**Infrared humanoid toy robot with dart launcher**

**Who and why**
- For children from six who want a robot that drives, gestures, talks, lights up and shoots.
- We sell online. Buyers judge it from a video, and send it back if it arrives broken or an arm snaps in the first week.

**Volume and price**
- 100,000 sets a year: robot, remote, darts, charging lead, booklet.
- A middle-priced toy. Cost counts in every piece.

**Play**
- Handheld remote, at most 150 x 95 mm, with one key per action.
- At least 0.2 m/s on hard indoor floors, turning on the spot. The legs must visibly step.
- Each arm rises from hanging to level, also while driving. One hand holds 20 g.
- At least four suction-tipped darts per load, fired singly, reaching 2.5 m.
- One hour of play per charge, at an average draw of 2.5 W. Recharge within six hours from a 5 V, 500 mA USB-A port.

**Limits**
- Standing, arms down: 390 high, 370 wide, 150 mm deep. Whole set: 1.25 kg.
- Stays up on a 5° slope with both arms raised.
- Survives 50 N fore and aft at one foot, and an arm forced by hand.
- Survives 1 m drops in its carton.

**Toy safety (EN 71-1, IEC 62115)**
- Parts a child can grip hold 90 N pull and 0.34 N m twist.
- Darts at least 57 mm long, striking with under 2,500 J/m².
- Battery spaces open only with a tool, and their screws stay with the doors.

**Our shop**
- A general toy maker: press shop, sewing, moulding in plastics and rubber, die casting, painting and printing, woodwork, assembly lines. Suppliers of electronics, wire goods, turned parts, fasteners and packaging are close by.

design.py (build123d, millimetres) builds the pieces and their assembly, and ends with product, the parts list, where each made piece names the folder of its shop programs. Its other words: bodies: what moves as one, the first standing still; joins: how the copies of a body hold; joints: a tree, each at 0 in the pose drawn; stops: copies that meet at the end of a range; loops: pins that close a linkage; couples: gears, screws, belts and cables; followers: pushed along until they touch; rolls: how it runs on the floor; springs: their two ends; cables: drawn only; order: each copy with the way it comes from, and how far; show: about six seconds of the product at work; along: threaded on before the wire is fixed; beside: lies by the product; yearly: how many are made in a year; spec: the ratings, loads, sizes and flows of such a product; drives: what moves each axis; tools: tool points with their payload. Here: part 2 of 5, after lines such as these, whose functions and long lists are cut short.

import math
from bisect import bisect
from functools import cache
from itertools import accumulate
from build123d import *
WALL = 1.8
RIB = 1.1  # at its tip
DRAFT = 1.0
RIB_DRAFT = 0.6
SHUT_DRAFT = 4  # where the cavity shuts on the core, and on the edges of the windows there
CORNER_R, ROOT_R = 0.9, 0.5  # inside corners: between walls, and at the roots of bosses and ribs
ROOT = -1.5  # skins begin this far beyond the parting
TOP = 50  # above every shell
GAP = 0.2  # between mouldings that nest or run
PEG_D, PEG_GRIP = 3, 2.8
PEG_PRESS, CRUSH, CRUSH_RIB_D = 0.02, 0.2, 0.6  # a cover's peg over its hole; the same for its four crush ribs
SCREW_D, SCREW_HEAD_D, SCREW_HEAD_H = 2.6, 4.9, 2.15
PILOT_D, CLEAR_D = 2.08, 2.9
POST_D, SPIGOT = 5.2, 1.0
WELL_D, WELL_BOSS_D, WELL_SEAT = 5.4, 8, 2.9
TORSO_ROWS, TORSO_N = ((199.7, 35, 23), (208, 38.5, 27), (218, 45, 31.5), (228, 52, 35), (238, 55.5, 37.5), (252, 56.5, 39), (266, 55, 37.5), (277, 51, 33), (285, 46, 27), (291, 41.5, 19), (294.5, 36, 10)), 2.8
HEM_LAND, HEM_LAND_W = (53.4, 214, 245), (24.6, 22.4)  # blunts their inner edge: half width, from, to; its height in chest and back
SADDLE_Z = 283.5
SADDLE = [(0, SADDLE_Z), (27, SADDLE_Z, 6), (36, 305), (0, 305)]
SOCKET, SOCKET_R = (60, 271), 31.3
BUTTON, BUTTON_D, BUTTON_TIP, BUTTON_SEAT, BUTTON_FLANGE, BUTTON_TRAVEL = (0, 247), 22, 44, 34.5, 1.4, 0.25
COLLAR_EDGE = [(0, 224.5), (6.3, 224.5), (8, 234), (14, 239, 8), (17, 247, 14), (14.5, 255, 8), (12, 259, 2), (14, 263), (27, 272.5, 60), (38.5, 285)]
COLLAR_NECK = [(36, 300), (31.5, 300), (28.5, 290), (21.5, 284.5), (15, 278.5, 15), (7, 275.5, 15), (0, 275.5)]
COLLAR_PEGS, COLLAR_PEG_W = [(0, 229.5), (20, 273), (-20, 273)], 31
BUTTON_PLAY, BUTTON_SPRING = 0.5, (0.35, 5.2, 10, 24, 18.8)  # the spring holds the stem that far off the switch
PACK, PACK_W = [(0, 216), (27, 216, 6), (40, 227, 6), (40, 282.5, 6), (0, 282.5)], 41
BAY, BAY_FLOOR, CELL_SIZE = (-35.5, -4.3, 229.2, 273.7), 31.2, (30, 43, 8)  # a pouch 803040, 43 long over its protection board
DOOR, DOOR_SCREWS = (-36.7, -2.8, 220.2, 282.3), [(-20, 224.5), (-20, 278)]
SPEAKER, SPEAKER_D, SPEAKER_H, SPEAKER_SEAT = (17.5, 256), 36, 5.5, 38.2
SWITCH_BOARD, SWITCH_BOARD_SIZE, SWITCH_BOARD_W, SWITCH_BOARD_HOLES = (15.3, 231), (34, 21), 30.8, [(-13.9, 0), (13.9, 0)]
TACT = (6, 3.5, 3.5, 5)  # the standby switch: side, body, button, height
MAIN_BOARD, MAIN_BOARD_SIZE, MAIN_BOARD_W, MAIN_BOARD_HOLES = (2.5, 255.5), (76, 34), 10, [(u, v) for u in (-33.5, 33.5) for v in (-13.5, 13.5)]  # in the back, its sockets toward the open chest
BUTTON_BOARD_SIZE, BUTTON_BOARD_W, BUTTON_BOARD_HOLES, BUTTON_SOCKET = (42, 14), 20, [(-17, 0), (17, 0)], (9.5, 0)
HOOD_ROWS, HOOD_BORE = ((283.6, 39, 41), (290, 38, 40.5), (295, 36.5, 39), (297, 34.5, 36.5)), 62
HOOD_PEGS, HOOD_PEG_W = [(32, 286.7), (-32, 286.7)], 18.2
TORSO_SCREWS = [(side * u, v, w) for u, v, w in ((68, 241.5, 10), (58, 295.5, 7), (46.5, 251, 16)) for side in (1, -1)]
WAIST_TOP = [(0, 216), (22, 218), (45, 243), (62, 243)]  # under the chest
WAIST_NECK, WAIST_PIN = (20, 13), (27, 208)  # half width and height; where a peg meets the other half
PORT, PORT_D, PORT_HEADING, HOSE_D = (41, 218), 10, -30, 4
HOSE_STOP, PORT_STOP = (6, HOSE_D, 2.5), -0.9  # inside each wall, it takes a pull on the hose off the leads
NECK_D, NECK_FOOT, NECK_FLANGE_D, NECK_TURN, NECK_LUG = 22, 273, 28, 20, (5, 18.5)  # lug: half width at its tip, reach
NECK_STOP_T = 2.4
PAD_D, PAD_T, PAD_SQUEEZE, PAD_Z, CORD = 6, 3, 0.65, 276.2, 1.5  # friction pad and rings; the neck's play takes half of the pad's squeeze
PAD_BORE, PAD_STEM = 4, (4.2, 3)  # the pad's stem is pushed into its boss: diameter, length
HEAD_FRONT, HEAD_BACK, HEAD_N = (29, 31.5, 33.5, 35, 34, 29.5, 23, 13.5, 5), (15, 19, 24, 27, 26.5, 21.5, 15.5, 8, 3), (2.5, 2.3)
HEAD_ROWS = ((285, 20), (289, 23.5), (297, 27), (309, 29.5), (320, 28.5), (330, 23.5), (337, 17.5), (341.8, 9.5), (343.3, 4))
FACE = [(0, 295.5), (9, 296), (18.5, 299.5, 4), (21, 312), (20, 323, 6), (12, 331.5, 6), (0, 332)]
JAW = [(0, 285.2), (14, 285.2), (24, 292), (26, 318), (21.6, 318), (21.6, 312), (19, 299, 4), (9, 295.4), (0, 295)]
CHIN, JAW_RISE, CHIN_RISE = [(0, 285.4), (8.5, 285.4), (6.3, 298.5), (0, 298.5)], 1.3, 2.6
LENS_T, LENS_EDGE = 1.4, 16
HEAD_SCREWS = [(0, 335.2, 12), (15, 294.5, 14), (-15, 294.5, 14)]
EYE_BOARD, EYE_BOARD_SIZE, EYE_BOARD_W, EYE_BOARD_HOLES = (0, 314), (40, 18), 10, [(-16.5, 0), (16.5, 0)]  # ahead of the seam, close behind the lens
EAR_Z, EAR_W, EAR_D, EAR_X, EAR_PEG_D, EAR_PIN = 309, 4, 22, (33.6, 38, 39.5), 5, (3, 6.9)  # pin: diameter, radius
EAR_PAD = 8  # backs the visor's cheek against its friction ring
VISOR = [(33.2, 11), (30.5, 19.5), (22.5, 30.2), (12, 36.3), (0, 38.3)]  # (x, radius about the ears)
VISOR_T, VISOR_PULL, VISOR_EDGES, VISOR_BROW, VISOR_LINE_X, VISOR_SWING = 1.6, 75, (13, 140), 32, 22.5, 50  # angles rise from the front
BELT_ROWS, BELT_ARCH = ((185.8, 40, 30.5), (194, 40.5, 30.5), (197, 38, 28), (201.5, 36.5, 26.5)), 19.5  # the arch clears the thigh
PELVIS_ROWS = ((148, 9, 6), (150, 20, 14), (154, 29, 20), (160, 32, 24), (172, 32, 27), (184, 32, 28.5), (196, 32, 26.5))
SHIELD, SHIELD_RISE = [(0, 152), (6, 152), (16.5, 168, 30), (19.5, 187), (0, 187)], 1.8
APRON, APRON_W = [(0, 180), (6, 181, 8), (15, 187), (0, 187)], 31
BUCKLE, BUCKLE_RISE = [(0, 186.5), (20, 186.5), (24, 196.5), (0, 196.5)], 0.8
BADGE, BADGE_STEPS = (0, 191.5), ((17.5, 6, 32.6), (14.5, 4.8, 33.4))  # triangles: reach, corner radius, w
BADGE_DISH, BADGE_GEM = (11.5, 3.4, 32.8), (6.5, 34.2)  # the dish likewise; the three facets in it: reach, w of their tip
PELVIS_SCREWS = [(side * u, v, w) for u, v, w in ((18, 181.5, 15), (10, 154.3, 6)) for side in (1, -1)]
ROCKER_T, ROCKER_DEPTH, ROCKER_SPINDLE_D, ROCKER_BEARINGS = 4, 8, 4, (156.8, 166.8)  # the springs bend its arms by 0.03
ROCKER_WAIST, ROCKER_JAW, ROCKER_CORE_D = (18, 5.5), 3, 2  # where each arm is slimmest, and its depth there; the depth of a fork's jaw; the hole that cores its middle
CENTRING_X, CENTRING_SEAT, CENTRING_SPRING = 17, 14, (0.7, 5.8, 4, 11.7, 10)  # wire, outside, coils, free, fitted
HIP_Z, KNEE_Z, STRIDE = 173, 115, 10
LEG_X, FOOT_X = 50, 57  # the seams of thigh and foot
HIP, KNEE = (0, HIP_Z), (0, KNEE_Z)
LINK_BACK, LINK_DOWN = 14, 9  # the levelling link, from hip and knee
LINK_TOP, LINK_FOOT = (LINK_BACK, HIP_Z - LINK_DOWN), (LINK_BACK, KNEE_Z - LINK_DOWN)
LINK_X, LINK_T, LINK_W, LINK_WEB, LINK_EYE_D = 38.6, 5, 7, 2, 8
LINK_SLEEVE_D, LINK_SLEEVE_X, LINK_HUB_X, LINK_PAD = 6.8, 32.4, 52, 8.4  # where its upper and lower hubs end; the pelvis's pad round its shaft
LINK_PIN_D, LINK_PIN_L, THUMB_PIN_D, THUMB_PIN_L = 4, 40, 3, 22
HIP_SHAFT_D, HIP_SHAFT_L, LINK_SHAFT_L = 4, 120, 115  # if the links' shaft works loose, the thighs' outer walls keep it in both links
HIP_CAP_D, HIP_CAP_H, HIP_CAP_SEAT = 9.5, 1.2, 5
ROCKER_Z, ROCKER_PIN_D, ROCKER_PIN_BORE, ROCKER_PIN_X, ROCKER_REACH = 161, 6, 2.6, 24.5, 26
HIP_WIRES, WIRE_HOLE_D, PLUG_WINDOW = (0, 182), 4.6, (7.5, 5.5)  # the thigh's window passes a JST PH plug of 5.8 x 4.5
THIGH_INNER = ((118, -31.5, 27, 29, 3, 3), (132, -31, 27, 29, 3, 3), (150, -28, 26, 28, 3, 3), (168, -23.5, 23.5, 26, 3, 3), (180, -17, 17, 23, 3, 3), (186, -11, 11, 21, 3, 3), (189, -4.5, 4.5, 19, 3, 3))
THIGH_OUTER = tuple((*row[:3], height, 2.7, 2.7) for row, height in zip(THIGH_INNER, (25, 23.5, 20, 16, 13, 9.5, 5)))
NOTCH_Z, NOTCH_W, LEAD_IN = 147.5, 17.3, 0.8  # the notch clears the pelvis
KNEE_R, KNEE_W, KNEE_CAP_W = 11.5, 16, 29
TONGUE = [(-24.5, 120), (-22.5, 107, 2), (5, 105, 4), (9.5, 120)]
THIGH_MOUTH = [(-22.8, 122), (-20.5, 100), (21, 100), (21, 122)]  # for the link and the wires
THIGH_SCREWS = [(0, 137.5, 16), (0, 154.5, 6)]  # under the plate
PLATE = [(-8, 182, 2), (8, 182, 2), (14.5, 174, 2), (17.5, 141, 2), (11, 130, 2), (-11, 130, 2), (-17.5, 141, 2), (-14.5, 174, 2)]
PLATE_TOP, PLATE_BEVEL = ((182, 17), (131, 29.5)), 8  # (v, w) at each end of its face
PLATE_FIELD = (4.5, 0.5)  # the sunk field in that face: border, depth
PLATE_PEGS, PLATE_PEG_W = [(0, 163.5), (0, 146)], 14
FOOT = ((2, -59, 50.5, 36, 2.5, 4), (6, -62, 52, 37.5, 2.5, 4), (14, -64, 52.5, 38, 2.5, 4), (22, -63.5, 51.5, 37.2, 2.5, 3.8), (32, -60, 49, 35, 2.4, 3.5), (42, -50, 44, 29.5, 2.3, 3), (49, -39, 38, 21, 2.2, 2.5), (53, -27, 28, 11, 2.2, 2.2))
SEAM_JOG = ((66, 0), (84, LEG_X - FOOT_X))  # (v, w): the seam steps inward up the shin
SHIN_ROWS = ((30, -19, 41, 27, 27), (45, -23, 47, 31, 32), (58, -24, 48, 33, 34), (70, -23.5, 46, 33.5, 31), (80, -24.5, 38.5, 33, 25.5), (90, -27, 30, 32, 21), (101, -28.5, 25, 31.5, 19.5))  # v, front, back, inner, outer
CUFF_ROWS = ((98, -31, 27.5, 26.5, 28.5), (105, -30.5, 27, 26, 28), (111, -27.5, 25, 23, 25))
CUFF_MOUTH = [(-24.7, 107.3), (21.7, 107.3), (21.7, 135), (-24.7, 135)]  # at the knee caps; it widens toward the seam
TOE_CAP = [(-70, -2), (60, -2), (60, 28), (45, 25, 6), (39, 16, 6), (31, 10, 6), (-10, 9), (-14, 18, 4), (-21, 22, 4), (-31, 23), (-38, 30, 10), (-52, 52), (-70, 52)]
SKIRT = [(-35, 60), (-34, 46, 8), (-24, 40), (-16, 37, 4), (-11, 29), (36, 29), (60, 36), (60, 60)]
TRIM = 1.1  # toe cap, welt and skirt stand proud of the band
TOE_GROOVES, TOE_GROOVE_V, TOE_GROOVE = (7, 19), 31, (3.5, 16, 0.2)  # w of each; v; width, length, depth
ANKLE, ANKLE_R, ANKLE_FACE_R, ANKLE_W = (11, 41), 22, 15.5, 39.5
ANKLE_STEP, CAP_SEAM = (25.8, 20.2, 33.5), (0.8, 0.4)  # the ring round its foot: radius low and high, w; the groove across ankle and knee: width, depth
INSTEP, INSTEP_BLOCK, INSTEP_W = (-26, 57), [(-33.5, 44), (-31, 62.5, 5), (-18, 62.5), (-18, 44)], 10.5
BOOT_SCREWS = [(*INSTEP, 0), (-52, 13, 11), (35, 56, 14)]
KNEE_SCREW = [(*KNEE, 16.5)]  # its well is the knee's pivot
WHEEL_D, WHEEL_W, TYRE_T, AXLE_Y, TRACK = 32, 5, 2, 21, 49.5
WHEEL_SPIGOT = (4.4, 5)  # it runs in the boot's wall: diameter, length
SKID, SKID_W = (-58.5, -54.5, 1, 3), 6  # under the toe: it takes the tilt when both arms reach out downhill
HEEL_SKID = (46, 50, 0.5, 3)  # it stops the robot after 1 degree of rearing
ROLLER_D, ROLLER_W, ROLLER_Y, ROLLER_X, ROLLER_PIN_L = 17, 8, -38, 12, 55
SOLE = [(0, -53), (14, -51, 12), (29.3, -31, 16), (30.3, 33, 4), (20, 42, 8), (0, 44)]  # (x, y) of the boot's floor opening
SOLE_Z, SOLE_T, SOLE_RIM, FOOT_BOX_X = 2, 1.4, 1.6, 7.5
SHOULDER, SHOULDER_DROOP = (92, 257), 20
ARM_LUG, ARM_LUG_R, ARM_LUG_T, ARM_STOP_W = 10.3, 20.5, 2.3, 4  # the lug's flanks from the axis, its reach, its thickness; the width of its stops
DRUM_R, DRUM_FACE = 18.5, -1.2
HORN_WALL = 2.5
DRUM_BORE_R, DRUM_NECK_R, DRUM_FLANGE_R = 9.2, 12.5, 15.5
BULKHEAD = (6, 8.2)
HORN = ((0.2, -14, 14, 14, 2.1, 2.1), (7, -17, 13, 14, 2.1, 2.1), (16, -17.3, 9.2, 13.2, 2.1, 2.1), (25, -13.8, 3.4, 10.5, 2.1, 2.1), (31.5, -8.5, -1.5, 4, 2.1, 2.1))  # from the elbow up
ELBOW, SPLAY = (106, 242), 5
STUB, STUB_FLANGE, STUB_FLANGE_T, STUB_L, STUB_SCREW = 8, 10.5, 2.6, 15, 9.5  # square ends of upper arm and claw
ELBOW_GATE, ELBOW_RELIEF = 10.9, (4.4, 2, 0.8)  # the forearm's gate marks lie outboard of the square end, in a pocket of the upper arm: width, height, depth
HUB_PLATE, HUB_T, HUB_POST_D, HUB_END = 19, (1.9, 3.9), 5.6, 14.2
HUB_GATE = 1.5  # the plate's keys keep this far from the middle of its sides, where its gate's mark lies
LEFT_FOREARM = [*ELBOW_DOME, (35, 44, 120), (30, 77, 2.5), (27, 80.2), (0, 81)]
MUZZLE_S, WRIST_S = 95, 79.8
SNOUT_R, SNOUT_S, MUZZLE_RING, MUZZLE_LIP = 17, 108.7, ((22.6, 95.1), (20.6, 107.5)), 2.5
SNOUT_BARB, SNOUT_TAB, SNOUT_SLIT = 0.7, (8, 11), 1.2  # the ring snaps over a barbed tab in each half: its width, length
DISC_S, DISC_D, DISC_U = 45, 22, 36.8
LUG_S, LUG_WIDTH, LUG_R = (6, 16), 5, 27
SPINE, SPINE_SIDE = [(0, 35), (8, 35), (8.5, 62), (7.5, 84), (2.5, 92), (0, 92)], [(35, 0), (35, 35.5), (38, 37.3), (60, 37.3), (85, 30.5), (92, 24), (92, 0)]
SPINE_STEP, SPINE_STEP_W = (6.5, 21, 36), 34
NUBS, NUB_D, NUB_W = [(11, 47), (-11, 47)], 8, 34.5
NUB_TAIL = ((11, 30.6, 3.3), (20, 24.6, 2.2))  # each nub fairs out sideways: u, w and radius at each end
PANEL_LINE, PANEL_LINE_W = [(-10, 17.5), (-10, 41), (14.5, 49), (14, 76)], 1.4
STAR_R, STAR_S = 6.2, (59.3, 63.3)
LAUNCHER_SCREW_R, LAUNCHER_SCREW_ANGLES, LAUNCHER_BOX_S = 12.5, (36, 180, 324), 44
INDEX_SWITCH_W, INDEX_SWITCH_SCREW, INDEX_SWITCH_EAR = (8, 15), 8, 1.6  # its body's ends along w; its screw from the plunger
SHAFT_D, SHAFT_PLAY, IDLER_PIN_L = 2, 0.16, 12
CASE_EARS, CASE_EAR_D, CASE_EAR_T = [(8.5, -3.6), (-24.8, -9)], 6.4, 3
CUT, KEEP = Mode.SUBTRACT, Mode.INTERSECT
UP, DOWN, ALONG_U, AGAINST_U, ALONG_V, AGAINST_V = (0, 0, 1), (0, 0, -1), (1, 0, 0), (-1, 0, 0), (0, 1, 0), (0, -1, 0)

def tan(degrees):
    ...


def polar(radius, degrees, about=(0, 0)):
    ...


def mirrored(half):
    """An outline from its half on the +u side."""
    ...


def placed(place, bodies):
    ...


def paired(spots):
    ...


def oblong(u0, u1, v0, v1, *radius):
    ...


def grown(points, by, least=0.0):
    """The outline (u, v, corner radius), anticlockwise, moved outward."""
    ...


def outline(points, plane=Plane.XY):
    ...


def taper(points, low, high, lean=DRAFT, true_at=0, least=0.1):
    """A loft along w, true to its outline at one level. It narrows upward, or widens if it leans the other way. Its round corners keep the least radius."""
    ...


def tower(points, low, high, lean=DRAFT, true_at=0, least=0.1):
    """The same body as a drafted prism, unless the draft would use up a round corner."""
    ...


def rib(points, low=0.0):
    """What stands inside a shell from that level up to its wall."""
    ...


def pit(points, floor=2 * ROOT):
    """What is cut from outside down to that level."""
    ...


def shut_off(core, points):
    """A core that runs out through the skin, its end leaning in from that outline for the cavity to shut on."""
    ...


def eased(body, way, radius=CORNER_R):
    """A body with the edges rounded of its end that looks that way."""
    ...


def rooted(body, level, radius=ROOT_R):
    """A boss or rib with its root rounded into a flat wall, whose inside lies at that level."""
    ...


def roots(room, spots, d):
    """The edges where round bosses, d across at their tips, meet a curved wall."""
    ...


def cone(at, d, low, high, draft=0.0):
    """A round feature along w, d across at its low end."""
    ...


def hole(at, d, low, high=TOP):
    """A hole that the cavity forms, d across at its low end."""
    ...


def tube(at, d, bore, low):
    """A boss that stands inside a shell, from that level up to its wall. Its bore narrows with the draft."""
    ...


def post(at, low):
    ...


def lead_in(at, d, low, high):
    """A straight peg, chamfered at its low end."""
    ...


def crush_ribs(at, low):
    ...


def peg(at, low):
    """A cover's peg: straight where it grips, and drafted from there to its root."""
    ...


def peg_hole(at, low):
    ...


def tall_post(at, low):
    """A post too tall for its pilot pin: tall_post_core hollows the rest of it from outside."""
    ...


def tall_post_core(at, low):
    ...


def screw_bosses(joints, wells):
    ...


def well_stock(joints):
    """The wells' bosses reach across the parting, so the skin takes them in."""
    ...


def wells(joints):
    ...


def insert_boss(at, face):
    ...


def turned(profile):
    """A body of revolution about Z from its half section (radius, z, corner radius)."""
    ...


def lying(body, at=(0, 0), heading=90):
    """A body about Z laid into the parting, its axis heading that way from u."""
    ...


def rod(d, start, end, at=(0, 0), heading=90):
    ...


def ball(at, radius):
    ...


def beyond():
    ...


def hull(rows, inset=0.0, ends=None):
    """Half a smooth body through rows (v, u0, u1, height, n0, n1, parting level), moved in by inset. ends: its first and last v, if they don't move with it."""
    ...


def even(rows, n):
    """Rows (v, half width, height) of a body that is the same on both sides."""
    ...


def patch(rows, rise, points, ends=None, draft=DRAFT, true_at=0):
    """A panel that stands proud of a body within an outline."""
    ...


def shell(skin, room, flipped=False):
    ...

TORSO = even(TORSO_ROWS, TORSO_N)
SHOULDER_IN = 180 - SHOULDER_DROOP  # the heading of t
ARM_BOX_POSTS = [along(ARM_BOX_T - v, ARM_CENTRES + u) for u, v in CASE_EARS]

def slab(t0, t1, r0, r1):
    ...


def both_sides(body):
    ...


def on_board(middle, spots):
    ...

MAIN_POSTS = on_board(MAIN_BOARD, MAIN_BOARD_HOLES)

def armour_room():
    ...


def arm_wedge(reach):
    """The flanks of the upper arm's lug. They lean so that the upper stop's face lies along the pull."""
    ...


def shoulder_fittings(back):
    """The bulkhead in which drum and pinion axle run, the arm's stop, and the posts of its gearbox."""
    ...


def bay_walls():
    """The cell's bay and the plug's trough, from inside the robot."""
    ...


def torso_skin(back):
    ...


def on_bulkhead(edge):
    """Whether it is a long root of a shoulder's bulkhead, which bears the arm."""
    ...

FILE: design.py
@cache
def torso_room(back):
    half, low, high = HEM_LAND
    with BuildPart() as room:
        add(hull(TORSO, WALL, (TORSO_ROWS[0][0] - 1, TORSO_ROWS[-1][0] - WALL)))
        add(pit(grown(mirrored(SADDLE), WALL)), mode=CUT)
        fillet([edge for edge in room.edges(Select.NEW) if edge.center().Z > 0], ROOT_R)
        add(shut_off(hull(even([(v, half + GAP, HEM_LAND_W[back]) for v in (low, high)], 4)), oblong(-half, half, low + GAP, high + 5)))
        add(both_sides(armour_room()))
        add(shut_off(rod(NECK_D + 2 * GAP, SADDLE_Z - 4, SADDLE_Z + 2), oblong(-NECK_D, NECK_D, NECK_FOOT, SADDLE_Z + 1)))
        add(beyond())
        if back:
            floor = PACK_W - WALL
            add(eased(tower(grown(mirrored(PACK), -WALL), 10, floor, true_at=PACK_W), UP))
            add(bay_walls(), mode=CUT)
            add([rooted(insert_boss(at, PACK_W), floor) for at in DOOR_SCREWS], mode=CUT)
            add([rooted(tube(SPEAKER, SPEAKER_D + 2.8, SPEAKER_D + 0.3, SPEAKER_SEAT - 2), floor), tube(SPEAKER, SPEAKER_D + 1, SPEAKER_D - 4.8, SPEAKER_SEAT)], mode=CUT)
            add([rooted(post(at, SWITCH_BOARD_W), floor) for at in on_board(SWITCH_BOARD, SWITCH_BOARD_HOLES)], mode=CUT)
            add([rooted(tall_post(at, MAIN_BOARD_W), BAY_FLOOR - 1.5 if at[0] < BAY[1] else floor) for at in MAIN_POSTS], mode=CUT)
            add([cone(at, PEG_D + 2 * RIB, HOOD_PEG_W - 2.5, TOP, -RIB_DRAFT) for at in HOOD_PEGS], mode=CUT)  # close the holes of the back collar's pegs
            stop_u, stop_w = polar(math.hypot(*NECK_LUG), 90 - NECK_TURN - math.degrees(math.atan2(*NECK_LUG)))
            add(both_sides(rib(oblong(stop_u + 0.05, stop_u + NECK_STOP_T, SADDLE_Z - WALL - 2.2, SADDLE_Z - 1), stop_w - 5)), mode=CUT)  # neck stops
        else:
            add(cone(BUTTON, BUTTON_D + 3.6, BUTTON_SEAT, TOP, -RIB_DRAFT), mode=CUT)
            add([post(at, BUTTON_BOARD_W) for at in on_board(BUTTON, BUTTON_BOARD_HOLES)], mode=CUT)
            add(tube((0, PAD_Z), PAD_D + 0.4, PAD_BORE, NECK_D / 2 + PAD_T - PAD_SQUEEZE), mode=CUT)  # carries the neck's friction pad
        add(both_sides(shoulder_fittings(back)), mode=CUT)
        fillet([edge for edge in room.edges() if on_bulkhead(edge)], ROOT_R)
        add(both_sides(rib(oblong(47, 60, WAIST_TOP[-1][1] + GAP, WAIST_TOP[-1][1] + GAP + RIB))), mode=CUT)  # hold the waist down
        add(screw_bosses(TORSO_SCREWS, back), mode=CUT)
        if back:
            fillet(roots(room, paired(ARM_BOX_POSTS), POST_D) + roots(room, paired([TORSO_SCREWS[0][:2]]), WELL_BOSS_D), ROOT_R)
        else:
            posts = on_board(BUTTON, BUTTON_BOARD_HOLES) + paired([TORSO_SCREWS[0][:2], TORSO_SCREWS[-1][:2]])
            fillet(roots(room, posts, POST_D) + roots(room, [(0, PAD_Z)], PAD_D + 0.4), ROOT_R)
    return room.part


def make_torso_front():
    return shell(torso_skin(False), torso_room(False))


def make_torso_back():
    return shell(torso_skin(True), torso_room(True), flipped=True)


@cache
def collar_skin():
    with BuildPart() as skin:
        add(patch(TORSO, GAP / 2 + WALL, mirrored([*COLLAR_EDGE, *COLLAR_NECK]), draft=RIB_DRAFT, true_at=30))
        add(cone(BUTTON, BUTTON_D + 8, BUTTON_SEAT + 2, BUTTON_TIP - 2.3, 15))  # bezel
        add(hole(BUTTON, BUTTON_D + 3 * GAP, BUTTON_SEAT), mode=CUT)
    return skin.part


@cache
def collar_room():
    low, high = TORSO_ROWS[0][0], TORSO_ROWS[-1][0]
    with BuildPart() as room:
        add(shut_off(hull(TORSO, -GAP / 2, (low, high + 1)), oblong(-70, 70, COLLAR_EDGE[0][1] - 10, high + 0.8)))
        add(both_sides(ball(SOCKET, SOCKET_R + GAP)))
        add(beyond())
        add([lead_in(at, PEG_D + PEG_PRESS, COLLAR_PEG_W, TOP) + crush_ribs(at, COLLAR_PEG_W) for at in COLLAR_PEGS], mode=CUT)
    return room.part


def make_collar():
    return shell(collar_skin(), collar_room())


HOOD = even(HOOD_ROWS, 2.6)


def hood_skin():
    return hull(HOOD)


@cache
def hood_room():
    with BuildPart() as room:
        add(hull(HOOD, WALL, (HOOD_ROWS[0][0] - 2, HOOD_ROWS[-1][0] - WALL)))
        add(rod(HOOD_BORE, HOOD_ROWS[0][0], HOOD_ROWS[-1][0] + 4))
        add(tower(oblong(-60, 60, HOOD_ROWS[0][0] - 2.5, HOOD_ROWS[-1][0] + 3), ROOT, TOP, SHUT_DRAFT), mode=KEEP)
        add(hull(TORSO, -GAP / 2))
        add(both_sides(ball(SOCKET, SOCKET_R + GAP)))
        add(beyond())
        add([peg(at, HOOD_PEG_W) for at in HOOD_PEGS], mode=CUT)
    return room.part


def make_back_collar():
    return shell(hood_skin(), hood_room(), flipped=True)


def make_chest_button():
    """A dome with a flange behind the chest, and a stem over the standby switch."""
    radius, flange, tip, stem = BUTTON_D / 2, BUTTON_SEAT, BUTTON_TIP, BUTTON_BOARD_W + TACT[3] + BUTTON_PLAY
    with BuildPart() as button:
        add(turned([(0, tip), (5, tip, 12), (radius - 0.15, tip - 3.5, 2), (radius, flange), (radius + 1.5, flange), (radius + 1.5, flange - BUTTON_FLANGE), (radius - 1.5, flange - BUTTON_FLANGE), (radius - 1.8, tip - 4.5), (4.5, tip - 1.7), (0, tip - 1.7)]))
        add(cone((0, 0), 3.2, stem, tip - 1, -RIB_DRAFT))
    return button.part


def make_cell_door():
    with BuildPart() as door:
        add(tower(oblong(*DOOR, 3), 0, WALL, 10))
        extrude(outline(grown(oblong(*BAY, 1.5), -GAP)), -1)  # rim that finds the bay
        extrude(outline(grown(oblong(*BAY, 1.5), -GAP - RIB)), -1, mode=CUT)
        add([cone(at, WELL_D + 2.2, WALL, WALL + SCREW_HEAD_H, DRAFT) - hole(at, WELL_D, WALL) for at in DOOR_SCREWS])  # guard the screws' heads
        add([cone(at, CLEAR_D, -2, 3) for at in DOOR_SCREWS], mode=CUT)
        mirror(about=Plane.XY, mode=Mode.REPLACE)
    return door.part


def hose_cradle(start, at, heading):
    """A rib that backs a hose stop and holds its inner end, which lies that far along the heading."""
    half = HOSE_STOP[0] / 2 + 1.5
    wall = Pos(*at) * Rot(0, 0, heading) * rib(oblong(start - GAP - RIB, start + 0.8, -half, half))
    return wall - rod(HOSE_STOP[0] + GAP, start - GAP, start + 3, at, heading) - rod(HOSE_D + GAP, start - 4, start, at, heading)


@cache
def waist_skin():
    (half, height), belt = WAIST_NECK, BELT_ROWS[-1][0] - WALL - GAP
    with BuildPart() as skin:
        add(hull(TORSO, WALL + GAP, (TORSO_ROWS[0][0] + WALL + GAP, WAIST_TOP[-1][1] + 15)))
        add(pit(mirrored([*WAIST_TOP, (WAIST_TOP[-1][0], 270), (0, 270)])), mode=CUT)
        add(tower(oblong(-half, half, belt - 1.5, belt + 4), ROOT, height, SHUT_DRAFT))
        add(tower(oblong(-half - 3, half + 3, belt - WALL, belt), ROOT, height + 3))  # flange under the belt
        add(both_sides(lying(turned([(0, -2), (PORT_D / 2, -2), (PORT_D / 2, 3, 1.5), (HOSE_D / 2 + 1, 5), (0, 5)]), PORT, PORT_HEADING)))
    return skin.part


@cache
def waist_room():
    (half, height), floor = WAIST_NECK, TORSO_ROWS[0][0] + 2 * WALL
    with BuildPart() as room:
        add(hull(TORSO, 2 * WALL, (floor, WAIST_TOP[-1][1] + 17)))
        add(tower(oblong(WALL - half, half - WALL, floor - 9, floor + 2), ROOT, height - WALL, SHUT_DRAFT))
        add(both_sides(rod(HOSE_D, -5, 7, PORT, PORT_HEADING)))
        add(both_sides(lying(turned([(0, -5), (PORT_D / 2 - 1.5, -5), (PORT_D / 2 - 1.7, 1.5), (0, 3.5)]), PORT, PORT_HEADING)))
        add(beyond())
        add(both_sides(hose_cradle(PORT_STOP, PORT, PORT_HEADING)), mode=CUT)
        add([cone(WAIST_PIN, PEG_D, -1.4, TOP, -RIB_DRAFT), tube((-WAIST_PIN[0], WAIST_PIN[1]), PEG_D + 2.6, PEG_D + GAP, 0)], mode=CUT)
    return room.part


def make_waist_half():
    return shell(waist_skin(), waist_room())


# ---- Head

EYE_POSTS = on_board(EYE_BOARD, EYE_BOARD_HOLES)


def head_rows(back):
    return even([(*row, height) for row, height in zip(HEAD_ROWS, HEAD_BACK if back else HEAD_FRONT)], HEAD_N[back])


def ring_half(d, v0, v1):
    """A round flange about the neck, its faces drafted."""
    return rod(d, v0 - 1, v1 + 1) & tower(oblong(-d, d, v0, v1), ROOT, d, RIB_DRAFT)


def neck_lug(v0, v1):
    """Its flanks lean by the neck's turn, so that each lies flat on its stop."""
    half, reach = NECK_LUG
    root = half + reach * tan(NECK_TURN)
    with BuildPart() as lug:
        extrude(outline([(-root, 0), (root, 0), (half, reach), (-half, reach)], Plane.XZ.offset(-v0)), 3, both=True)
        add(tower(oblong(-NECK_D, NECK_D, v0, v1), 0, reach, RIB_DRAFT, reach), mode=KEEP)
    return lug.part


@cache
def head_skin(back):
    rows, flange = head_rows(back), SADDLE_Z - WALL - GAP
    with BuildPart() as skin:
        add(hull(rows))
        if not back:
            add(pit(mirrored(FACE), 8) - tower(grown(mirrored(CHIN), -0.5), 0, TOP + 1), mode=CUT)
            add(patch(rows, JAW_RISE, mirrored(JAW), true_at=25))
            add(patch(rows, CHIN_RISE, mirrored(CHIN), true_at=25))
            add(both_sides(tower(oblong(26, VISOR[0][0] - VISOR_T, EAR_Z - EAR_PAD / 2, EAR_Z + EAR_PAD / 2, 1), ROOT, EAR_W + EAR_PAD / 2, RIB_DRAFT)))
        add(ring_half(NECK_D, NECK_FOOT, HEAD_ROWS[0][0] + 1))
        add([ring_half(NECK_FLANGE_D, flange - WALL, flange), ring_half(NECK_FLANGE_D, SADDLE_Z + GAP, HEAD_ROWS[0][0] + 1)])
        if back:
            add(neck_lug(flange - WALL + 0.3, flange - 0.3))
            add(well_stock([*HEAD_SCREWS, *((*at, EYE_BOARD_W) for at in EYE_POSTS)]))
            add(wells(HEAD_SCREWS) + [tall_post_core(at, -EYE_BOARD_W) for at in EYE_POSTS], mode=CUT)
    return skin.part


@cache
def head_room(back):
    with BuildPart() as room:
        add(hull(head_rows(back), WALL))
        add(shut_off(rod(NECK_D - 2 * WALL, NECK_FOOT - 2, HEAD_ROWS[0][0] + 4), oblong(-NECK_D, NECK_D, NECK_FOOT - 1, EAR_Z)))
        add(beyond())
        add(screw_bosses(HEAD_SCREWS, back), mode=CUT)
        if back:
            add([tall_post(at, -EYE_BOARD_W) for at in EYE_POSTS], mode=CUT)
    return room.part


def ear_holes(side):
    """For the ear cap's peg and its stop pin; a side core forms them."""
    return [Pos(0, 0, EAR_W + forward) * rod(d, 23, 70, (0, EAR_Z), 90 - 90 * side) for d, forward in ((EAR_PEG_D, 0), (EAR_PIN[0] + GAP, EAR_PIN[1]))]


def make_head_front():
    with BuildPart() as front:
        add(shell(head_skin(False), head_room(False)))
        add(ear_holes(1) + ear_holes(-1), mode=CUT)
    return front.part


def make_head_back():
    return shell(head_skin(True), head_room(True), flipped=True)


@cache
def lens_skin():
    with BuildPart() as skin:
        add(hull(head_rows(False), WALL + GAP / 4))
        add(tower(oblong(-30, 30, FACE[0][1] - 1.8, FACE[-1][1] + 1.5), LENS_EDGE - 1, TOP, true_at=20), mode=KEEP)
        add([hole((u, v), POST_D + 1.4, 0) for u, v, _ in HEAD_SCREWS], mode=CUT)  # notches that find the head's posts
    return skin.part


@cache
def lens_room():
    return hull(head_rows(False), WALL + GAP / 4 + LENS_T) + Pos(0, 0, LENS_EDGE) * beyond()


def make_face_lens():
    return shell(lens_skin(), lens_room())


# The visor is drawn about the ears' axis (X), with Z the way its mould opens.

def visor_dome(inset):
    side, flat = VISOR[0][0] - inset, VISOR[0][1]
    crown = [(x - inset * math.cos(a), r - inset * math.sin(a)) for (x, r), a in zip(VISOR, (0, 0.42, 0.82, 1.22, math.pi / 2))]
    with BuildPart() as dome:
        with BuildSketch(Plane.XY):
            with BuildLine():
                Spline(*crown, *((-x, r) for x, r in crown[-2::-1]), tangents=((-0.2, 1), (-0.2, -1)))
                Polyline((-side, flat), (-side - 1, flat), (-side - 1, 0), (side + 1, 0), (side + 1, flat), (side, flat))
            make_face()
        revolve(axis=Axis.X)
    return dome.part


def visor_way(angle):
    """The heading in the visor's YZ plane of what lies at that angle above the front."""
    return 90 - (angle - VISOR_PULL)


def visor_side(inset):
    """A block of the full width over the visor's cheeks, with their draft."""
    return tower(oblong(inset - VISOR[0][0], VISOR[0][0] - inset, -60, 60), -20, TOP, RIB_DRAFT, VISOR[0][1] + 0.5)


def visor_tab():
    """The cheek's lower edge, as (y, z), round the pivot from front to back."""
    reach, front, back = EAR_D / 2 - 1, visor_way(VISOR_EDGES[0]), visor_way(VISOR_EDGES[1])
    return [polar(70, front), (-reach, reach * -tan(front)), (0.5 - reach, -5.5), (-4.5, 0.6 - reach), (4.5, 0.6 - reach), (reach - 0.5, -5.5), (reach, reach * tan(back)), polar(70, back)]


@cache
def visor_skin():
    brow = -VISOR[-1][1] * math.sin(math.radians(VISOR_PULL - VISOR_BROW))
    with BuildPart() as skin:
        add(visor_dome(0))
        add(tower(oblong(-40, 40, -11.5, 11.5), -12, 4))
        add(visor_side(0), mode=KEEP)
        add([lying(Solid.make_torus(VISOR[2][1] + 0.15, 0.5), (side * VISOR_LINE_X, 0), 0) for side in (1, -1)], mode=CUT)
        add(pit(mirrored([(0, brow), (13, brow + 1.5, 6), (VISOR_LINE_X - 2, brow - 1), (VISOR_LINE_X - 2, -50), (0, -50)]), 0), mode=CUT)
    return skin.part


@cache
def visor_room():
    with BuildPart() as room:
        add(visor_dome(VISOR_T))
        add(tower(oblong(-40, 40, -11.5, 11.5), -13, 4))
        add(visor_side(VISOR_T), mode=KEEP)
        extrude(outline([*visor_tab(), (70, -70), (-70, -70)], Plane.YZ), 70, both=True)
    return room.part


def visor_holes(side):
    """The pivot hole, and the slot whose ends stop the swing on the ear cap's pin; a side core forms them."""
    plane = Plane.YZ.offset(side * 50 - 21)
    slot = arc_slot((0, 0), polar(EAR_PIN[1], visor_way(VISOR_SWING / 2)), VISOR_SWING / 2, EAR_PIN[0] + 0.1)
    return [plane * cone((0, 0), EAR_PEG_D + 0.3, 0, 42), plane * slot_through(slot, 0, 42)]


def make_visor():
    with BuildPart() as visor:
        add(shell(visor_skin(), visor_room()))
        add(visor_holes(1) + visor_holes(-1), mode=CUT)
    return visor.part


def make_ear_cap():
    """Z is the robot's x; the stop pin lies toward X. It is held pressed on the friction ring while its cement sets."""
    rim, face, tip = EAR_X
    radius, seat = EAR_D / 2, VISOR[0][0] + 1.3
    with BuildPart() as cap:
        add(turned([(0, tip), (0.66 * radius, tip, 0.6), (0.72 * radius, face), (radius - 0.3, face, 1.2), (radius, rim), (radius - 1.4, rim), (radius - 1.6, face - 1.4), (0.62 * radius, face - 1.4), (0.58 * radius, tip - 1.6), (0, tip - 1.6)]))
        with BuildSketch(Plane.XY.offset(tip)):
            RegularPolygon(4.6, 8, rotation=22.5)
            RegularPolygon(3.4, 8, rotation=22.5, mode=CUT)
        extrude(amount=-0.4, mode=CUT)
        add(cone((0, 0), 8, seat, tip - 1, -DRAFT))  # bears on the friction ring
        add([cone((0, 0), EAR_PEG_D - 0.12, 27, seat + 1, -RIB_DRAFT), cone((EAR_PIN[1], 0), EAR_PIN[0] - 0.15, 27, face - 0.05, -RIB_DRAFT)])
        add(cone((0, 0), 2.6, 26, tip - 1.8, RIB_DRAFT), mode=CUT)
    return cap.part


# ---- Pelvis

BELT, PELVIS = even(BELT_ROWS, 2.7), even(PELVIS_ROWS, 3.6)


def triangle(reach, *radius):
    return [(*polar(reach, angle, BADGE), *radius) for angle in (30, 150, 270)]


@cache
def pelvis_skin(back):
    with BuildPart() as skin:
        add(hull(PELVIS))
        if not back:
            add(patch(PELVIS, SHIELD_RISE, mirrored(SHIELD), true_at=25))
            add(tower(mirrored(APRON), 25, APRON_W, 3, APRON_W))
        add(hull(BELT))
        if back:
            pad = LINK_SLEEVE_X - GAP
            add(tower(oblong(-pad, pad, LINK_TOP[1] - LINK_PAD / 2, LINK_TOP[1] + LINK_PAD / 2, 1), ROOT, LINK_BACK + LINK_PAD / 2, RIB_DRAFT, LINK_BACK - LINK_PAD / 2))
            add(well_stock(PELVIS_SCREWS))
            add(wells(PELVIS_SCREWS), mode=CUT)
        else:
            add(patch(BELT, BUCKLE_RISE, mirrored(BUCKLE), true_at=25))
            add([tower(triangle(reach, radius), 26, w, 3, w) for reach, radius, w in BADGE_STEPS])
            add(pit(triangle(*BADGE_DISH[:2]), BADGE_DISH[2]), mode=CUT)
            loft([outline(triangle(BADGE_GEM[0]), Plane.XY.offset(BADGE_DISH[2])), outline(triangle(0.8), Plane.XY.offset(BADGE_GEM[1]))])
    return skin.part


@cache
def pelvis_room(back):
    (half, height), top = WAIST_NECK, BELT_ROWS[-1][0]
    swing = ROCKER_PIN_D / 2 + (HIP_Z - ROCKER_Z) * tan(STRIDE) + 0.6
    with BuildPart() as room:
        add(hull(PELVIS, WALL))
        add(hull(BELT, WALL))
        add(both_sides(shut_off(rod(2 * BELT_ARCH, 0, LEG_X, HIP, 0), oblong(LEG_X - NOTCH_W - 1.2, LEG_X - 5, BELT_ROWS[0][0] - 1, top))))
        if not back:
            add(tower(triangle(BADGE_STEPS[0][0] - 5, 3.5), 20, BADGE_DISH[2] - WALL, 3, 30))
        add(tower(oblong(-half - GAP, half + GAP, top - 4, top + 1), ROOT, height + GAP, SHUT_DRAFT))  # takes the waist's neck
        add([rod(HIP_SHAFT_D + 0.05, -34, 34, HIP, 0), rod(WIRE_HOLE_D, -34, 34, HIP_WIRES, 0)])
        add(tower(oblong(-34, 34, ROCKER_Z - ROCKER_PIN_D / 2 - 0.5, ROCKER_Z + ROCKER_PIN_D / 2 + 0.7), ROOT, swing, SHUT_DRAFT, swing))  # for the thighs' pins
        add(beyond())
        add([rib(oblong(-6 - 3 * back, 6 + 3 * back, v, v + WALL)) - rod(ROCKER_SPINDLE_D + GAP, v - 1, v + 3) for v in ROCKER_BEARINGS], mode=CUT)
        if back:
            add([rib(oblong(u - 3, u + 3, v - 7, v - 2)) for u, v, _ in PELVIS_SCREWS[2:]], mode=CUT)  # tie the lower wells to the wall
        else:
            outside = CENTRING_SPRING[1]
            add([tube(at, outside + 2.6, outside + 0.4, CENTRING_SEAT - 2.5) + tube(at, outside + 1, outside - 2, CENTRING_SEAT) for at in paired([(CENTRING_X, ROCKER_Z)])], mode=CUT)
        add(screw_bosses(PELVIS_SCREWS, back), mode=CUT)
    return room.part


def link_shaft_hole(side):
    return [Pos(0, 0, LINK_BACK) * rod(LINK_PIN_D - 0.04, 25, 60, (0, LINK_TOP[1]), 90 - 90 * side)]


def make_pelvis_front():
    return shell(pelvis_skin(False), pelvis_room(False))


def make_pelvis_back():
    with BuildPart() as back:
        add(shell(pelvis_skin(True), pelvis_room(True)))
        add(link_shaft_hole(1) + link_shaft_hole(-1), mode=CUT)
        mirror(about=Plane.XY, mode=Mode.REPLACE)
    return back.part


def make_rocker():
    """Its forks take the thighs' pins, so that one leg goes back as the other goes forward. If both are forced one way, its tapered arms give until the stride's stops hold."""
    jaw, spindle = ROCKER_PIN_D / 2 + 0.03, (ROCKER_BEARINGS[0] - 1 - ROCKER_Z, HIP_Z - HIP_SHAFT_D / 2 - 0.3 - ROCKER_Z)
    (waist, slim), half, floor = ROCKER_WAIST, ROCKER_DEPTH / 2, ROCKER_PIN_X - 0.7
    fork = [(floor - 2, jaw + ROCKER_JAW, 1), (ROCKER_REACH + 2, jaw + ROCKER_JAW), (ROCKER_REACH + 2, jaw + 0.3), (ROCKER_REACH, jaw, 6), (floor, jaw + 0.3, CORNER_R)]
    with BuildPart() as rocker:
        extrude(outline(mirrored([(0, half), (waist, slim - half, 3), *fork, *((x, -y, *r) for x, y, *r in fork[::-1]), (floor - 3.2, -half, 1)])), ROCKER_T / 2, both=True)
        add([cone((0, 0), ROCKER_SPINDLE_D, 0, spindle[1], RIB_DRAFT), Rot(180, 0, 0) * cone((0, 0), ROCKER_SPINDLE_D, 0, -spindle[0], RIB_DRAFT)])
        add([rod(ROCKER_T - 0.4, 0, ROCKER_DEPTH / 2 + 2.5, (side * CENTRING_X, 0), -90) for side in (1, -1)])  # spring pegs
        add(cone((0, 0), ROCKER_CORE_D, spindle[0], ROCKER_T / 4, RIB_DRAFT), mode=CUT)
    return rocker.part

# ---- Legs

def arc_slot(centre, at, swing, d):
    """The outline that a pin needs while it swings to and fro about the centre."""
    radius, angle = math.dist(centre, at), math.degrees(math.atan2(at[1] - centre[1], at[0] - centre[0]))
    with BuildSketch() as slot:
        SlotArc(Edge.make_three_point_arc(*(polar(radius, angle + k * swing, centre) for k in (-1, 0, 1))), d)
    return slot.sketch


def slot_through(face, low, high):
    with BuildPart() as slot:
        extrude(Pos(0, 0, low) * face, high - low, dir=(0, 0, 1))
    return slot.part


@cache
def thigh_skin(inner):
    with BuildPart() as skin:
        add(hull(THIGH_INNER if inner else THIGH_OUTER))
        add(tower(TONGUE, ROOT, KNEE_W))
        fillet([edge for edge in skin.edges(Select.NEW) if edge.center().Z > 0], ROOT_R)
        add(eased(cone(KNEE, 2 * KNEE_R + 1.6, KNEE_W, TOP, -DRAFT), DOWN, ROOT_R), mode=CUT)  # room for the boot's knee cap
        add(cone(KNEE, WELL_BOSS_D + (0.9 if inner else 0.3), 2 * ROOT, TOP), mode=CUT)  # knee bearing
        if inner:
            add(eased(pit(oblong(-40, 40, NOTCH_Z, 200), NOTCH_W), DOWN), mode=CUT)
            add(cone((0, ROCKER_Z), ROCKER_PIN_D, NOTCH_W - 1, LEG_X - ROCKER_PIN_X, RIB_DRAFT))  # works the rocker
            fillet(skin.edges(Select.NEW), ROOT_R)
            add(slot_through(arc_slot(HIP, LINK_TOP, STRIDE, LINK_SLEEVE_D + 0.1), NOTCH_W - 3, TOP), mode=CUT)  # holds the link's sleeve; its ends stop the stride
            add(Pos(HIP_WIRES) * pit(oblong(*(side * size / 2 for size in PLUG_WINDOW for side in (-1, 1)), 1), NOTCH_W - 3), mode=CUT)
            add(cone(HIP, HIP_SHAFT_D + GAP, NOTCH_W - LEAD_IN, NOTCH_W + 1, -45), mode=CUT)
        else:
            add(well_stock(THIGH_SCREWS))
            add(wells(THIGH_SCREWS), mode=CUT)
            add(cone(HIP, HIP_CAP_D + 1, HIP_CAP_SEAT, TOP, -DRAFT), mode=CUT)  # for the shaft's cap
            add([peg_hole(at, PLATE_PEG_W) for at in PLATE_PEGS], mode=CUT)
        add(hole(HIP, HIP_SHAFT_D + GAP, NOTCH_W - 8 if inner else 1), mode=CUT)
    return skin.part


@cache
def thigh_room(inner):
    with BuildPart() as room:
        add(hull(THIGH_INNER if inner else THIGH_OUTER, WALL))
        fillet(room.faces().sort_by(Axis.Y)[0].edges().sort_by(Axis.Z)[-1], CORNER_R)
        if inner:
            add(eased(pit(oblong(-40, 40, NOTCH_Z - WALL, 200), NOTCH_W - WALL), DOWN, CORNER_R + WALL), mode=CUT)
            fillet(room.edges(Select.NEW), CORNER_R)
        add(cone(KNEE, 2 * (KNEE_R + WALL) + 1.6, KNEE_W - WALL, TOP, -DRAFT), mode=CUT)
        fillet([edge for edge in room.edges(Select.NEW) if edge.center().Z > KNEE_W], ROOT_R)
        add(eased(tower(THIGH_MOUTH, ROOT, KNEE_W - WALL, SHUT_DRAFT), UP, ROOT_R))
        add(beyond())
        add(screw_bosses(THIGH_SCREWS, not inner), mode=CUT)
        if inner:
            add(cone(HIP, HIP_SHAFT_D + 3, NOTCH_W - 7, TOP, -RIB_DRAFT), mode=CUT)  # hip bearing
            fillet(roots(room, [joint[:2] for joint in THIGH_SCREWS], POST_D) + roots(room, [HIP], HIP_SHAFT_D + 3), ROOT_R)
            add(cone((0, ROCKER_Z), ROCKER_PIN_BORE, NOTCH_W - WALL - 1, LEG_X - ROCKER_PIN_X - WALL, RIB_DRAFT))  # cores the rocker's pin
        else:
            add(cone(HIP, HIP_CAP_D + 4, HIP_CAP_SEAT - 2.5, TOP, -DRAFT), mode=CUT)
            add(cone(HIP, HIP_SHAFT_D + GAP + 2 * LEAD_IN, HIP_CAP_SEAT - 2.5, HIP_CAP_SEAT - 2.3 + LEAD_IN, 45))
            add([cone(at, PEG_D + 3, PLATE_PEG_W - 2.5, TOP, -RIB_DRAFT) for at in PLATE_PEGS], mode=CUT)
    return room.part


def make_left_thigh_outer():
    return shell(thigh_skin(False), thigh_room(False))


def make_left_thigh_inner():
    return shell(thigh_skin(True), thigh_room(True), flipped=True)


def make_right_thigh_outer():
    return shell(thigh_skin(False), thigh_room(False), flipped=True)


def make_right_thigh_inner():
    return shell(thigh_skin(True), thigh_room(True))


def plate_face(under):
    """The plane of the thigh plate's face, or one that far under it."""
    (v0, w0), (v1, w1) = PLATE_TOP
    return Plane(origin=(0, v0, w0), x_dir=(1, 0, 0), z_dir=(0, w1 - w0, v0 - v1)).offset(-under)


@cache
def thigh_plate_skin():
    with BuildPart() as skin:
        add(tower(PLATE, 2, TOP - 15, PLATE_BEVEL, PLATE_PEG_W))
        split(bisect_by=plate_face(0), keep=Keep.BOTTOM)
        add(pit(grown(PLATE, -PLATE_FIELD[0], 1), PLATE_PEG_W).split(plate_face(PLATE_FIELD[1])), mode=CUT)
    return skin.part


@cache
def thigh_plate_room():
    with BuildPart() as room:
        add(tower(grown(PLATE, -WALL), 0, TOP - 15, PLATE_BEVEL, PLATE_PEG_W))
        split(bisect_by=plate_face(WALL + GAP), keep=Keep.BOTTOM)
        fillet(room.faces().filter_by(plate_face(0)).edges(), ROOT_R)
        add(hull(even([(v, max(-front, back), height) for v, front, back, height, *_ in THIGH_OUTER], THIGH_OUTER[0][4]), -1.5 * GAP))  # suits either thigh
        add(beyond())
        add([peg(at, PLATE_PEG_W) for at in PLATE_PEGS], mode=CUT)
    return room.part


def make_thigh_plate():
    return shell(thigh_plate_skin(), thigh_plate_room())


def seam_at(v, inner):
    """How far the boot's parting lies from the foot's middle, along that half's w."""
    (v0, w0), (v1, w1) = SEAM_JOG
    return (w0 + (w1 - w0) * min(max((v - v0) / (v1 - v0), 0), 1)) * (-1 if inner else 1)


def shin_rows(inner):
    return tuple((v, front, back, inside if inner else outside, 2.7, 2.5, seam_at(v, inner) - 0.5) for v, front, back, inside, outside in SHIN_ROWS)


def cuff_rows(inner):
    return tuple((v, front, back, inside if inner else outside, 2.8, 2.8) for v, front, back, inside, outside in CUFF_ROWS)


@cache
def floor_opening():
    with BuildPart() as opening:
        extrude(outline([(y, x, *radius) for x, y, *radius in mirrored(SOLE)], Plane(origin=(0, -1, 0), x_dir=(1, 0, 0), z_dir=(0, -1, 0))), -(SOLE_Z + WALL + 2))
    return shut_off(opening.part, oblong(-70, 70, -0.5, 20))


@cache
def disc_cap(at, base_r, face_r, low, high):
    """The ornament at knee and ankle: a cone with a boss in its dished face, and a level groove across its flank and rim."""
    width, depth = CAP_SEAM
    with BuildPart() as cap:
        add(turned([(0, low), (base_r, low), (face_r, high, 0.8), (0.66 * face_r, high), (0.6 * face_r, high - 0.8), (0.5 * face_r, high - 0.8), (0.44 * face_r, high - 0.2), (0, high - 0.2)]))
        add(pit(oblong(-base_r - 1, base_r + 1, -width / 2, width / 2), low + 1) - turned([(0, low), (base_r - depth, low), (face_r - depth, high - depth, 0.6), (0.55 * face_r, high - depth), (0.55 * face_r, TOP + 1), (0, TOP + 1)]), mode=CUT)
    return Pos(*at) * cap.part


@cache
def foot_skin():
    """The foot with its toe cap, welt and skirt; the band between them lies lower."""
    width, length, depth = TOE_GROOVE
    ends = (FOOT[0][0] - 2, FOOT[-1][0] + TRIM)
    with BuildPart() as grooves:
        with BuildSketch(Plane.YZ.offset(TOE_CAP[-2][0] + 4)):
            with Locations(*[(TOE_GROOVE_V, w) for w in TOE_GROOVES]):
                SlotOverall(length, width)
        extrude(amount=-25)
        add(hull(FOOT, depth - TRIM, ends), mode=CUT)
    with BuildPart() as foot:
        add(hull(FOOT, 0.0, (ends[0] - 1, FOOT[-1][0])))
        add([patch(FOOT, TRIM, panel, ends, true_at=20) for panel in (TOE_CAP, SKIRT)])
        add(grooves.part, mode=CUT)
        split(bisect_by=Plane(origin=(0, SOLE_Z, 0), z_dir=(0, 1, -tan(RIB_DRAFT))))
        add([tower(oblong(*skid, 0.6), ROOT, SKID_W) for skid in (SKID, HEEL_SKID)])
    return foot.part


@cache
def boot_skin(inner):
    leg = Pos(0, 0, seam_at(KNEE_Z, inner))
    with BuildPart() as skin:
        add(foot_skin())
        add(hull(shin_rows(inner)))
        add(leg * hull(cuff_rows(inner)))
        add(disc_cap(ANKLE, ANKLE_R + 2.5, ANKLE_FACE_R, 21, ANKLE_W))
        add(Pos(*ANKLE) * turned([(0, 20.5), (ANKLE_STEP[0], 20.5), ANKLE_STEP[1:], (0, ANKLE_STEP[2])]))
        add(leg * cone(KNEE, 2 * KNEE_R + 1, ROOT, KNEE_CAP_W - 3, DRAFT))
        add(leg * disc_cap(KNEE, KNEE_R - 0.4, KNEE_R - 1.5, KNEE_CAP_W - 4, KNEE_CAP_W))
        add(tower(INSTEP_BLOCK, ROOT, INSTEP_W))
        if inner:
            add(well_stock(BOOT_SCREWS) + placed(leg, well_stock(KNEE_SCREW)))
            add(wells(BOOT_SCREWS) + placed(leg, wells(KNEE_SCREW)), mode=CUT)
    return skin.part


@cache
def boot_room(inner):
    leg = Pos(0, 0, seam_at(KNEE_Z, inner))
    (v0, _), (v1, _) = SEAM_JOG
    ledge = SOLE_Z + WALL + SOLE_T + 2 * GAP
    with BuildPart() as room:
        extrude(outline([(-100, -80), (400, -80), *((v, seam_at(v, inner)) for v in (400, v1, v0, -100))], Plane.YZ), 400, both=True)
        add(hull(FOOT, WALL, (SOLE_Z + WALL - 0.6, FOOT[-1][0] - WALL)))
        add(hull(shin_rows(inner), WALL, (SHIN_ROWS[0][0], CUFF_ROWS[1][0])))
        add(leg * hull(cuff_rows(inner), WALL))
        add(eased(cone(ANKLE, 2 * (ANKLE_R + 0.5), 21, ANKLE_W - WALL - 0.8, 26), UP))
        add(leg * tower(CUFF_MOUTH, ROOT, KNEE_W + 2 * GAP, SHUT_DRAFT, KNEE_W + 2 * GAP))
        add(leg * cone(KNEE, 2 * (KNEE_R - WALL), ROOT, KNEE_CAP_W - WALL - 0.8, 2))
        add(tower(grown(INSTEP_BLOCK, -WALL), ROOT, INSTEP_W - WALL))
        add(floor_opening())
        add([rib(oblong(-22, 0, ledge, ledge + RIB), 29), rib(oblong(36, 60, ledge, ledge + RIB), 22.5)], mode=CUT)  # hold the sole down
        add(tube((ROLLER_Y, ROLLER_D / 2), POST_D, SHAFT_D + 1.5 * GAP, ROLLER_X + ROLLER_W / 2 + 0.4), mode=CUT)
        add(tube((AXLE_Y, WHEEL_D / 2), WHEEL_SPIGOT[0] + 3, WHEEL_SPIGOT[0] + 1.5 * GAP, (TRACK + WHEEL_W) / 2 + 3 * GAP), mode=CUT)  # carries the wheel's spigot
        reach = (LEG_X - LINK_X + LINK_T / 2 if inner else LINK_HUB_X - LEG_X) + GAP
        add(leg * tube(LINK_FOOT, LINK_PIN_D + 3.4, LINK_PIN_D + GAP / 4 + (LINK_PIN_L - 2 * reach) * tan(RIB_DRAFT), reach), mode=CUT)
        add(screw_bosses(BOOT_SCREWS, inner) + placed(leg, screw_bosses(KNEE_SCREW, inner)), mode=CUT)
    return room.part


def make_left_boot_outer():
    return shell(boot_skin(False), boot_room(False))


def make_left_boot_inner():
    return shell(boot_skin(True), boot_room(True), flipped=True)


def make_right_boot_outer():
    return shell(boot_skin(False), boot_room(False), flipped=True)


def make_right_boot_inner():
    return shell(boot_skin(True), boot_room(True))


# ---- Arms

def forearm_place(side=1):
    return Pos(side * ELBOW[0], ELBOW[1]) * Rot(0, 0, side * SPLAY)


def down(points):
    """(u, s) as (u, v)."""
    return [(p[0], -p[1], *p[2:]) for p in points]


def stub(face, way, outside=3, inside=STUB_L):
    """A square end with a flange. It enters a forearm's end wall, whose face is at v = face, that way along v."""
    span = lambda a, b: sorted((face + way * a, face + way * b))
    return [tower(oblong(-STUB, STUB, *span(-outside, inside)), ROOT, STUB, SHUT_DRAFT), tower(oblong(-STUB_FLANGE, STUB_FLANGE, *span(WALL + GAP, WALL + GAP + STUB_FLANGE_T)), ROOT, STUB_FLANGE)]


def stub_room(face, way, through):
    return tower(oblong(WALL - STUB, STUB - WALL, *sorted((face - way * through, face + way * (STUB_L + 1)))), ROOT, STUB - WALL, SHUT_DRAFT)


@cache
def stub_opening(face, way):
    return tower(oblong(-STUB - GAP / 2, STUB + GAP / 2, *sorted((face - way, face + way * (STUB_L + 1)))), ROOT, STUB + GAP / 2, SHUT_DRAFT)


def stub_rib(face, way, half):
    return rib(oblong(-half, half, *sorted((face + way * (STUB_L - 3), face + way * (STUB_L - 3 + RIB))))) - stub_opening(face, way)


@cache
def drum_disc(radius, t0, t1):
    return rod(2 * radius, t0 - 1, t1 + 1, SHOULDER, SHOULDER_IN) & tower(slab(t0, t1, -25, 25), ROOT, 25, RIB_DRAFT)


@cache
def upper_arm_skin(back):
    with BuildPart() as skin:
        add(forearm_place() * hull(HORN))
        add(pit(slab(0.6, 30, -30, 30)), mode=CUT)
        add([drum_disc(DRUM_R, DRUM_FACE, BULKHEAD[0] - GAP), rod(2 * DRUM_NECK_R, 3, BULKHEAD[1] + 1, SHOULDER, SHOULDER_IN), drum_disc(DRUM_FLANGE_R, BULKHEAD[1] + GAP, BULKHEAD[1] + GAP + WALL)])
        add(arm_wedge(ARM_LUG_R + 1) & tower(slab(BULKHEAD[1] + GAP, BULKHEAD[1] + GAP + ARM_LUG_T, -ARM_LUG_R, -DRUM_BORE_R - 1), ROOT, 25, RIB_DRAFT))
        add(placed(forearm_place(), stub(0, -1)))
        if back:
            add(placed(forearm_place(), wells([(0, -STUB_SCREW, 0)])), mode=CUT)
    return skin.part


@cache
def upper_arm_room(back):
    key, (width, height, depth) = HUB_PLATE / 2 + 0.1, ELBOW_RELIEF
    with BuildPart() as room:
        add(forearm_place() * hull(HORN, HORN_WALL))
        add(pit(slab(0, 30, -30, 30)), mode=CUT)
        add(placed(forearm_place(), [stub_room(0, -1, 4), tower(oblong(ELBOW_GATE - width / 2, ELBOW_GATE + width / 2, -GAP, HORN[0][0] + depth), ROOT, height, SHUT_DRAFT)]))
        add(drum_disc(DRUM_R - WALL, HUB_T[0] - 0.25, HUB_T[1] + 0.25))
        add(shut_off(rod(2 * DRUM_BORE_R, HUB_T[1] - 1, 13, SHOULDER, SHOULDER_IN), slab(0, 12, -20, 20)))
        add(beyond())
        add([rib(slab(1, 5, side * key, side * (key + WALL)), HUB_GATE) for side in (1, -1)], mode=CUT)  # key the hub's plate on all four sides
        add([rib(slab(1, 5, side * key / 2, side * (key / 2 + RIB)), key) for side in (1, -1)], mode=CUT)
        add(placed(forearm_place(), screw_bosses([(0, -STUB_SCREW, 0)], back)), mode=CUT)
    return room.part


def make_upper_arm_post_half():
    return shell(upper_arm_skin(False), upper_arm_room(False))


def make_upper_arm_well_half():
    return shell(upper_arm_skin(True), upper_arm_room(True), flipped=True)


def barrel(profile, inset, end):
    """A forearm's body of revolution, moved in by inset, with flat drafted ends."""
    body = lying(turned([(0 if p[0] < inset + 0.1 else p[0], *p[1:]) for p in grown([(0, -3), (12, -3), *profile[1:-1], (profile[-2][0] - 0.2, end + 4), (0, end + 4)], -inset, CORNER_R if inset > 0 else 0)]), heading=-90)
    return body & tower(oblong(-45, 45, inset - end, -inset), ROOT, TOP, RIB_DRAFT)


@cache
def side_disc(inset):
    radius, face = DISC_D / 2 - inset, DISC_U - inset
    boss = [(0.66 * radius, face - 0.9), (0.6 * radius, face + 0.3)] if not inset else [(0.6 * radius, face + 0.3)]
    disc = lying(turned([(0, 26), (radius + 1, 26), (radius, face - 1.6, 1), *boss, (0, face + 0.3)]), (0, -DISC_S), 0)
    return both_sides(disc & tower(oblong(0, face, -DISC_S - 20, 20 - DISC_S), ROOT, TOP))


@cache
def elbow_lugs():
    s0, s1 = LUG_S
    ring = lying(turned([(0, s0), (LUG_R - 3.8, s0), (LUG_R - 1.3, s0 + 3), (LUG_R, s1 + 1), (0, s1 + 1)]), heading=-90)
    return [ring & tower(oblong(-LUG_WIDTH / 2, LUG_WIDTH / 2, -s1 - 2, 0), 0, TOP, true_at=LUG_R), ring & tower(oblong(-40, 40, -s1 - 2, 0), -LUG_WIDTH / 2, LUG_WIDTH / 2)]


def spine(inset):
    """The raised back of the launcher arm."""
    with BuildPart() as ridge:
        extrude(outline(grown([(-s, w - (0 if w else 5)) for s, w in SPINE_SIDE], -inset), Plane.YZ), 15, both=True)
        add(taper(grown(mirrored(down(SPINE)), -inset - 0.4), 15, TOP, 3, 32), mode=KEEP)
        half, s0, s1 = SPINE_STEP
        add(taper(grown(oblong(-half, half, -s1 - 4, -s0), -inset), 15, SPINE_STEP_W - inset, 3, 32))
        if inset:
            fillet([edge for edge in ridge.edges() if edge.bounding_box().min.Z > 16], ROOT_R)
    return ridge.part


def nub_tail():
    (u0, w0, r0), (u1, w1, r1) = NUB_TAIL
    return Solid.make_cone(r0, r1, math.hypot(u1 - u0, w1 - w0), Plane((u0, -NUBS[0][1], w0), z_dir=(u1 - u0, 0, w1 - w0)))


def sight_plane():
    (s0, w0), (s1, w1) = SPINE_SIDE[3:5]
    return Plane(origin=(0, -s0, w0), x_dir=(1, 0, 0), z_dir=(0, w1 - w0, s1 - s0))


def panel_line():
    """The groove across the left forearm."""
    left, right = ([(u + side * PANEL_LINE_W / 2, s - side * PANEL_LINE_W / 3) for u, s in PANEL_LINE] for side in (-1, 1))
    with BuildPart() as groove:
        extrude(outline(down(left + right[::-1])), TOP, dir=(0, 0, 1))
        add(barrel(LEFT_FOREARM, 0.5, WRIST_S), mode=CUT)
    return groove.part


def snout_barb():
    start, half = MUZZLE_RING[1][1] + GAP / 2, SNOUT_TAB[0] / 2 + SNOUT_SLIT / 2
    bead = lying(turned([(0, start), (SNOUT_R + SNOUT_BARB, start), (SNOUT_R + SNOUT_BARB, start + 0.25), (SNOUT_R - 0.1, SNOUT_S - 0.05), (0, SNOUT_S - 0.05)]), heading=-90)
    return bead & tower(oblong(-half, half, -SNOUT_S - 1, 1 - start), SNOUT_R - 2, SNOUT_R + 1)


def snout_slits():
    half, length = SNOUT_TAB[0] / 2, SNOUT_TAB[1]
    return both_sides(tower(oblong(half, half + SNOUT_SLIT, -SNOUT_S - 2, length - SNOUT_S), SNOUT_R - 5, SNOUT_R + 2, -DRAFT, SNOUT_R - 3))


LAUNCHER_BOX_POSTS, INDEX_SWITCH_POST = [(-u, -LAUNCHER_BOX_S - v) for u, v in CASE_EARS], (INDEX_SWITCH_SCREW, -sum(STAR_S) / 2)
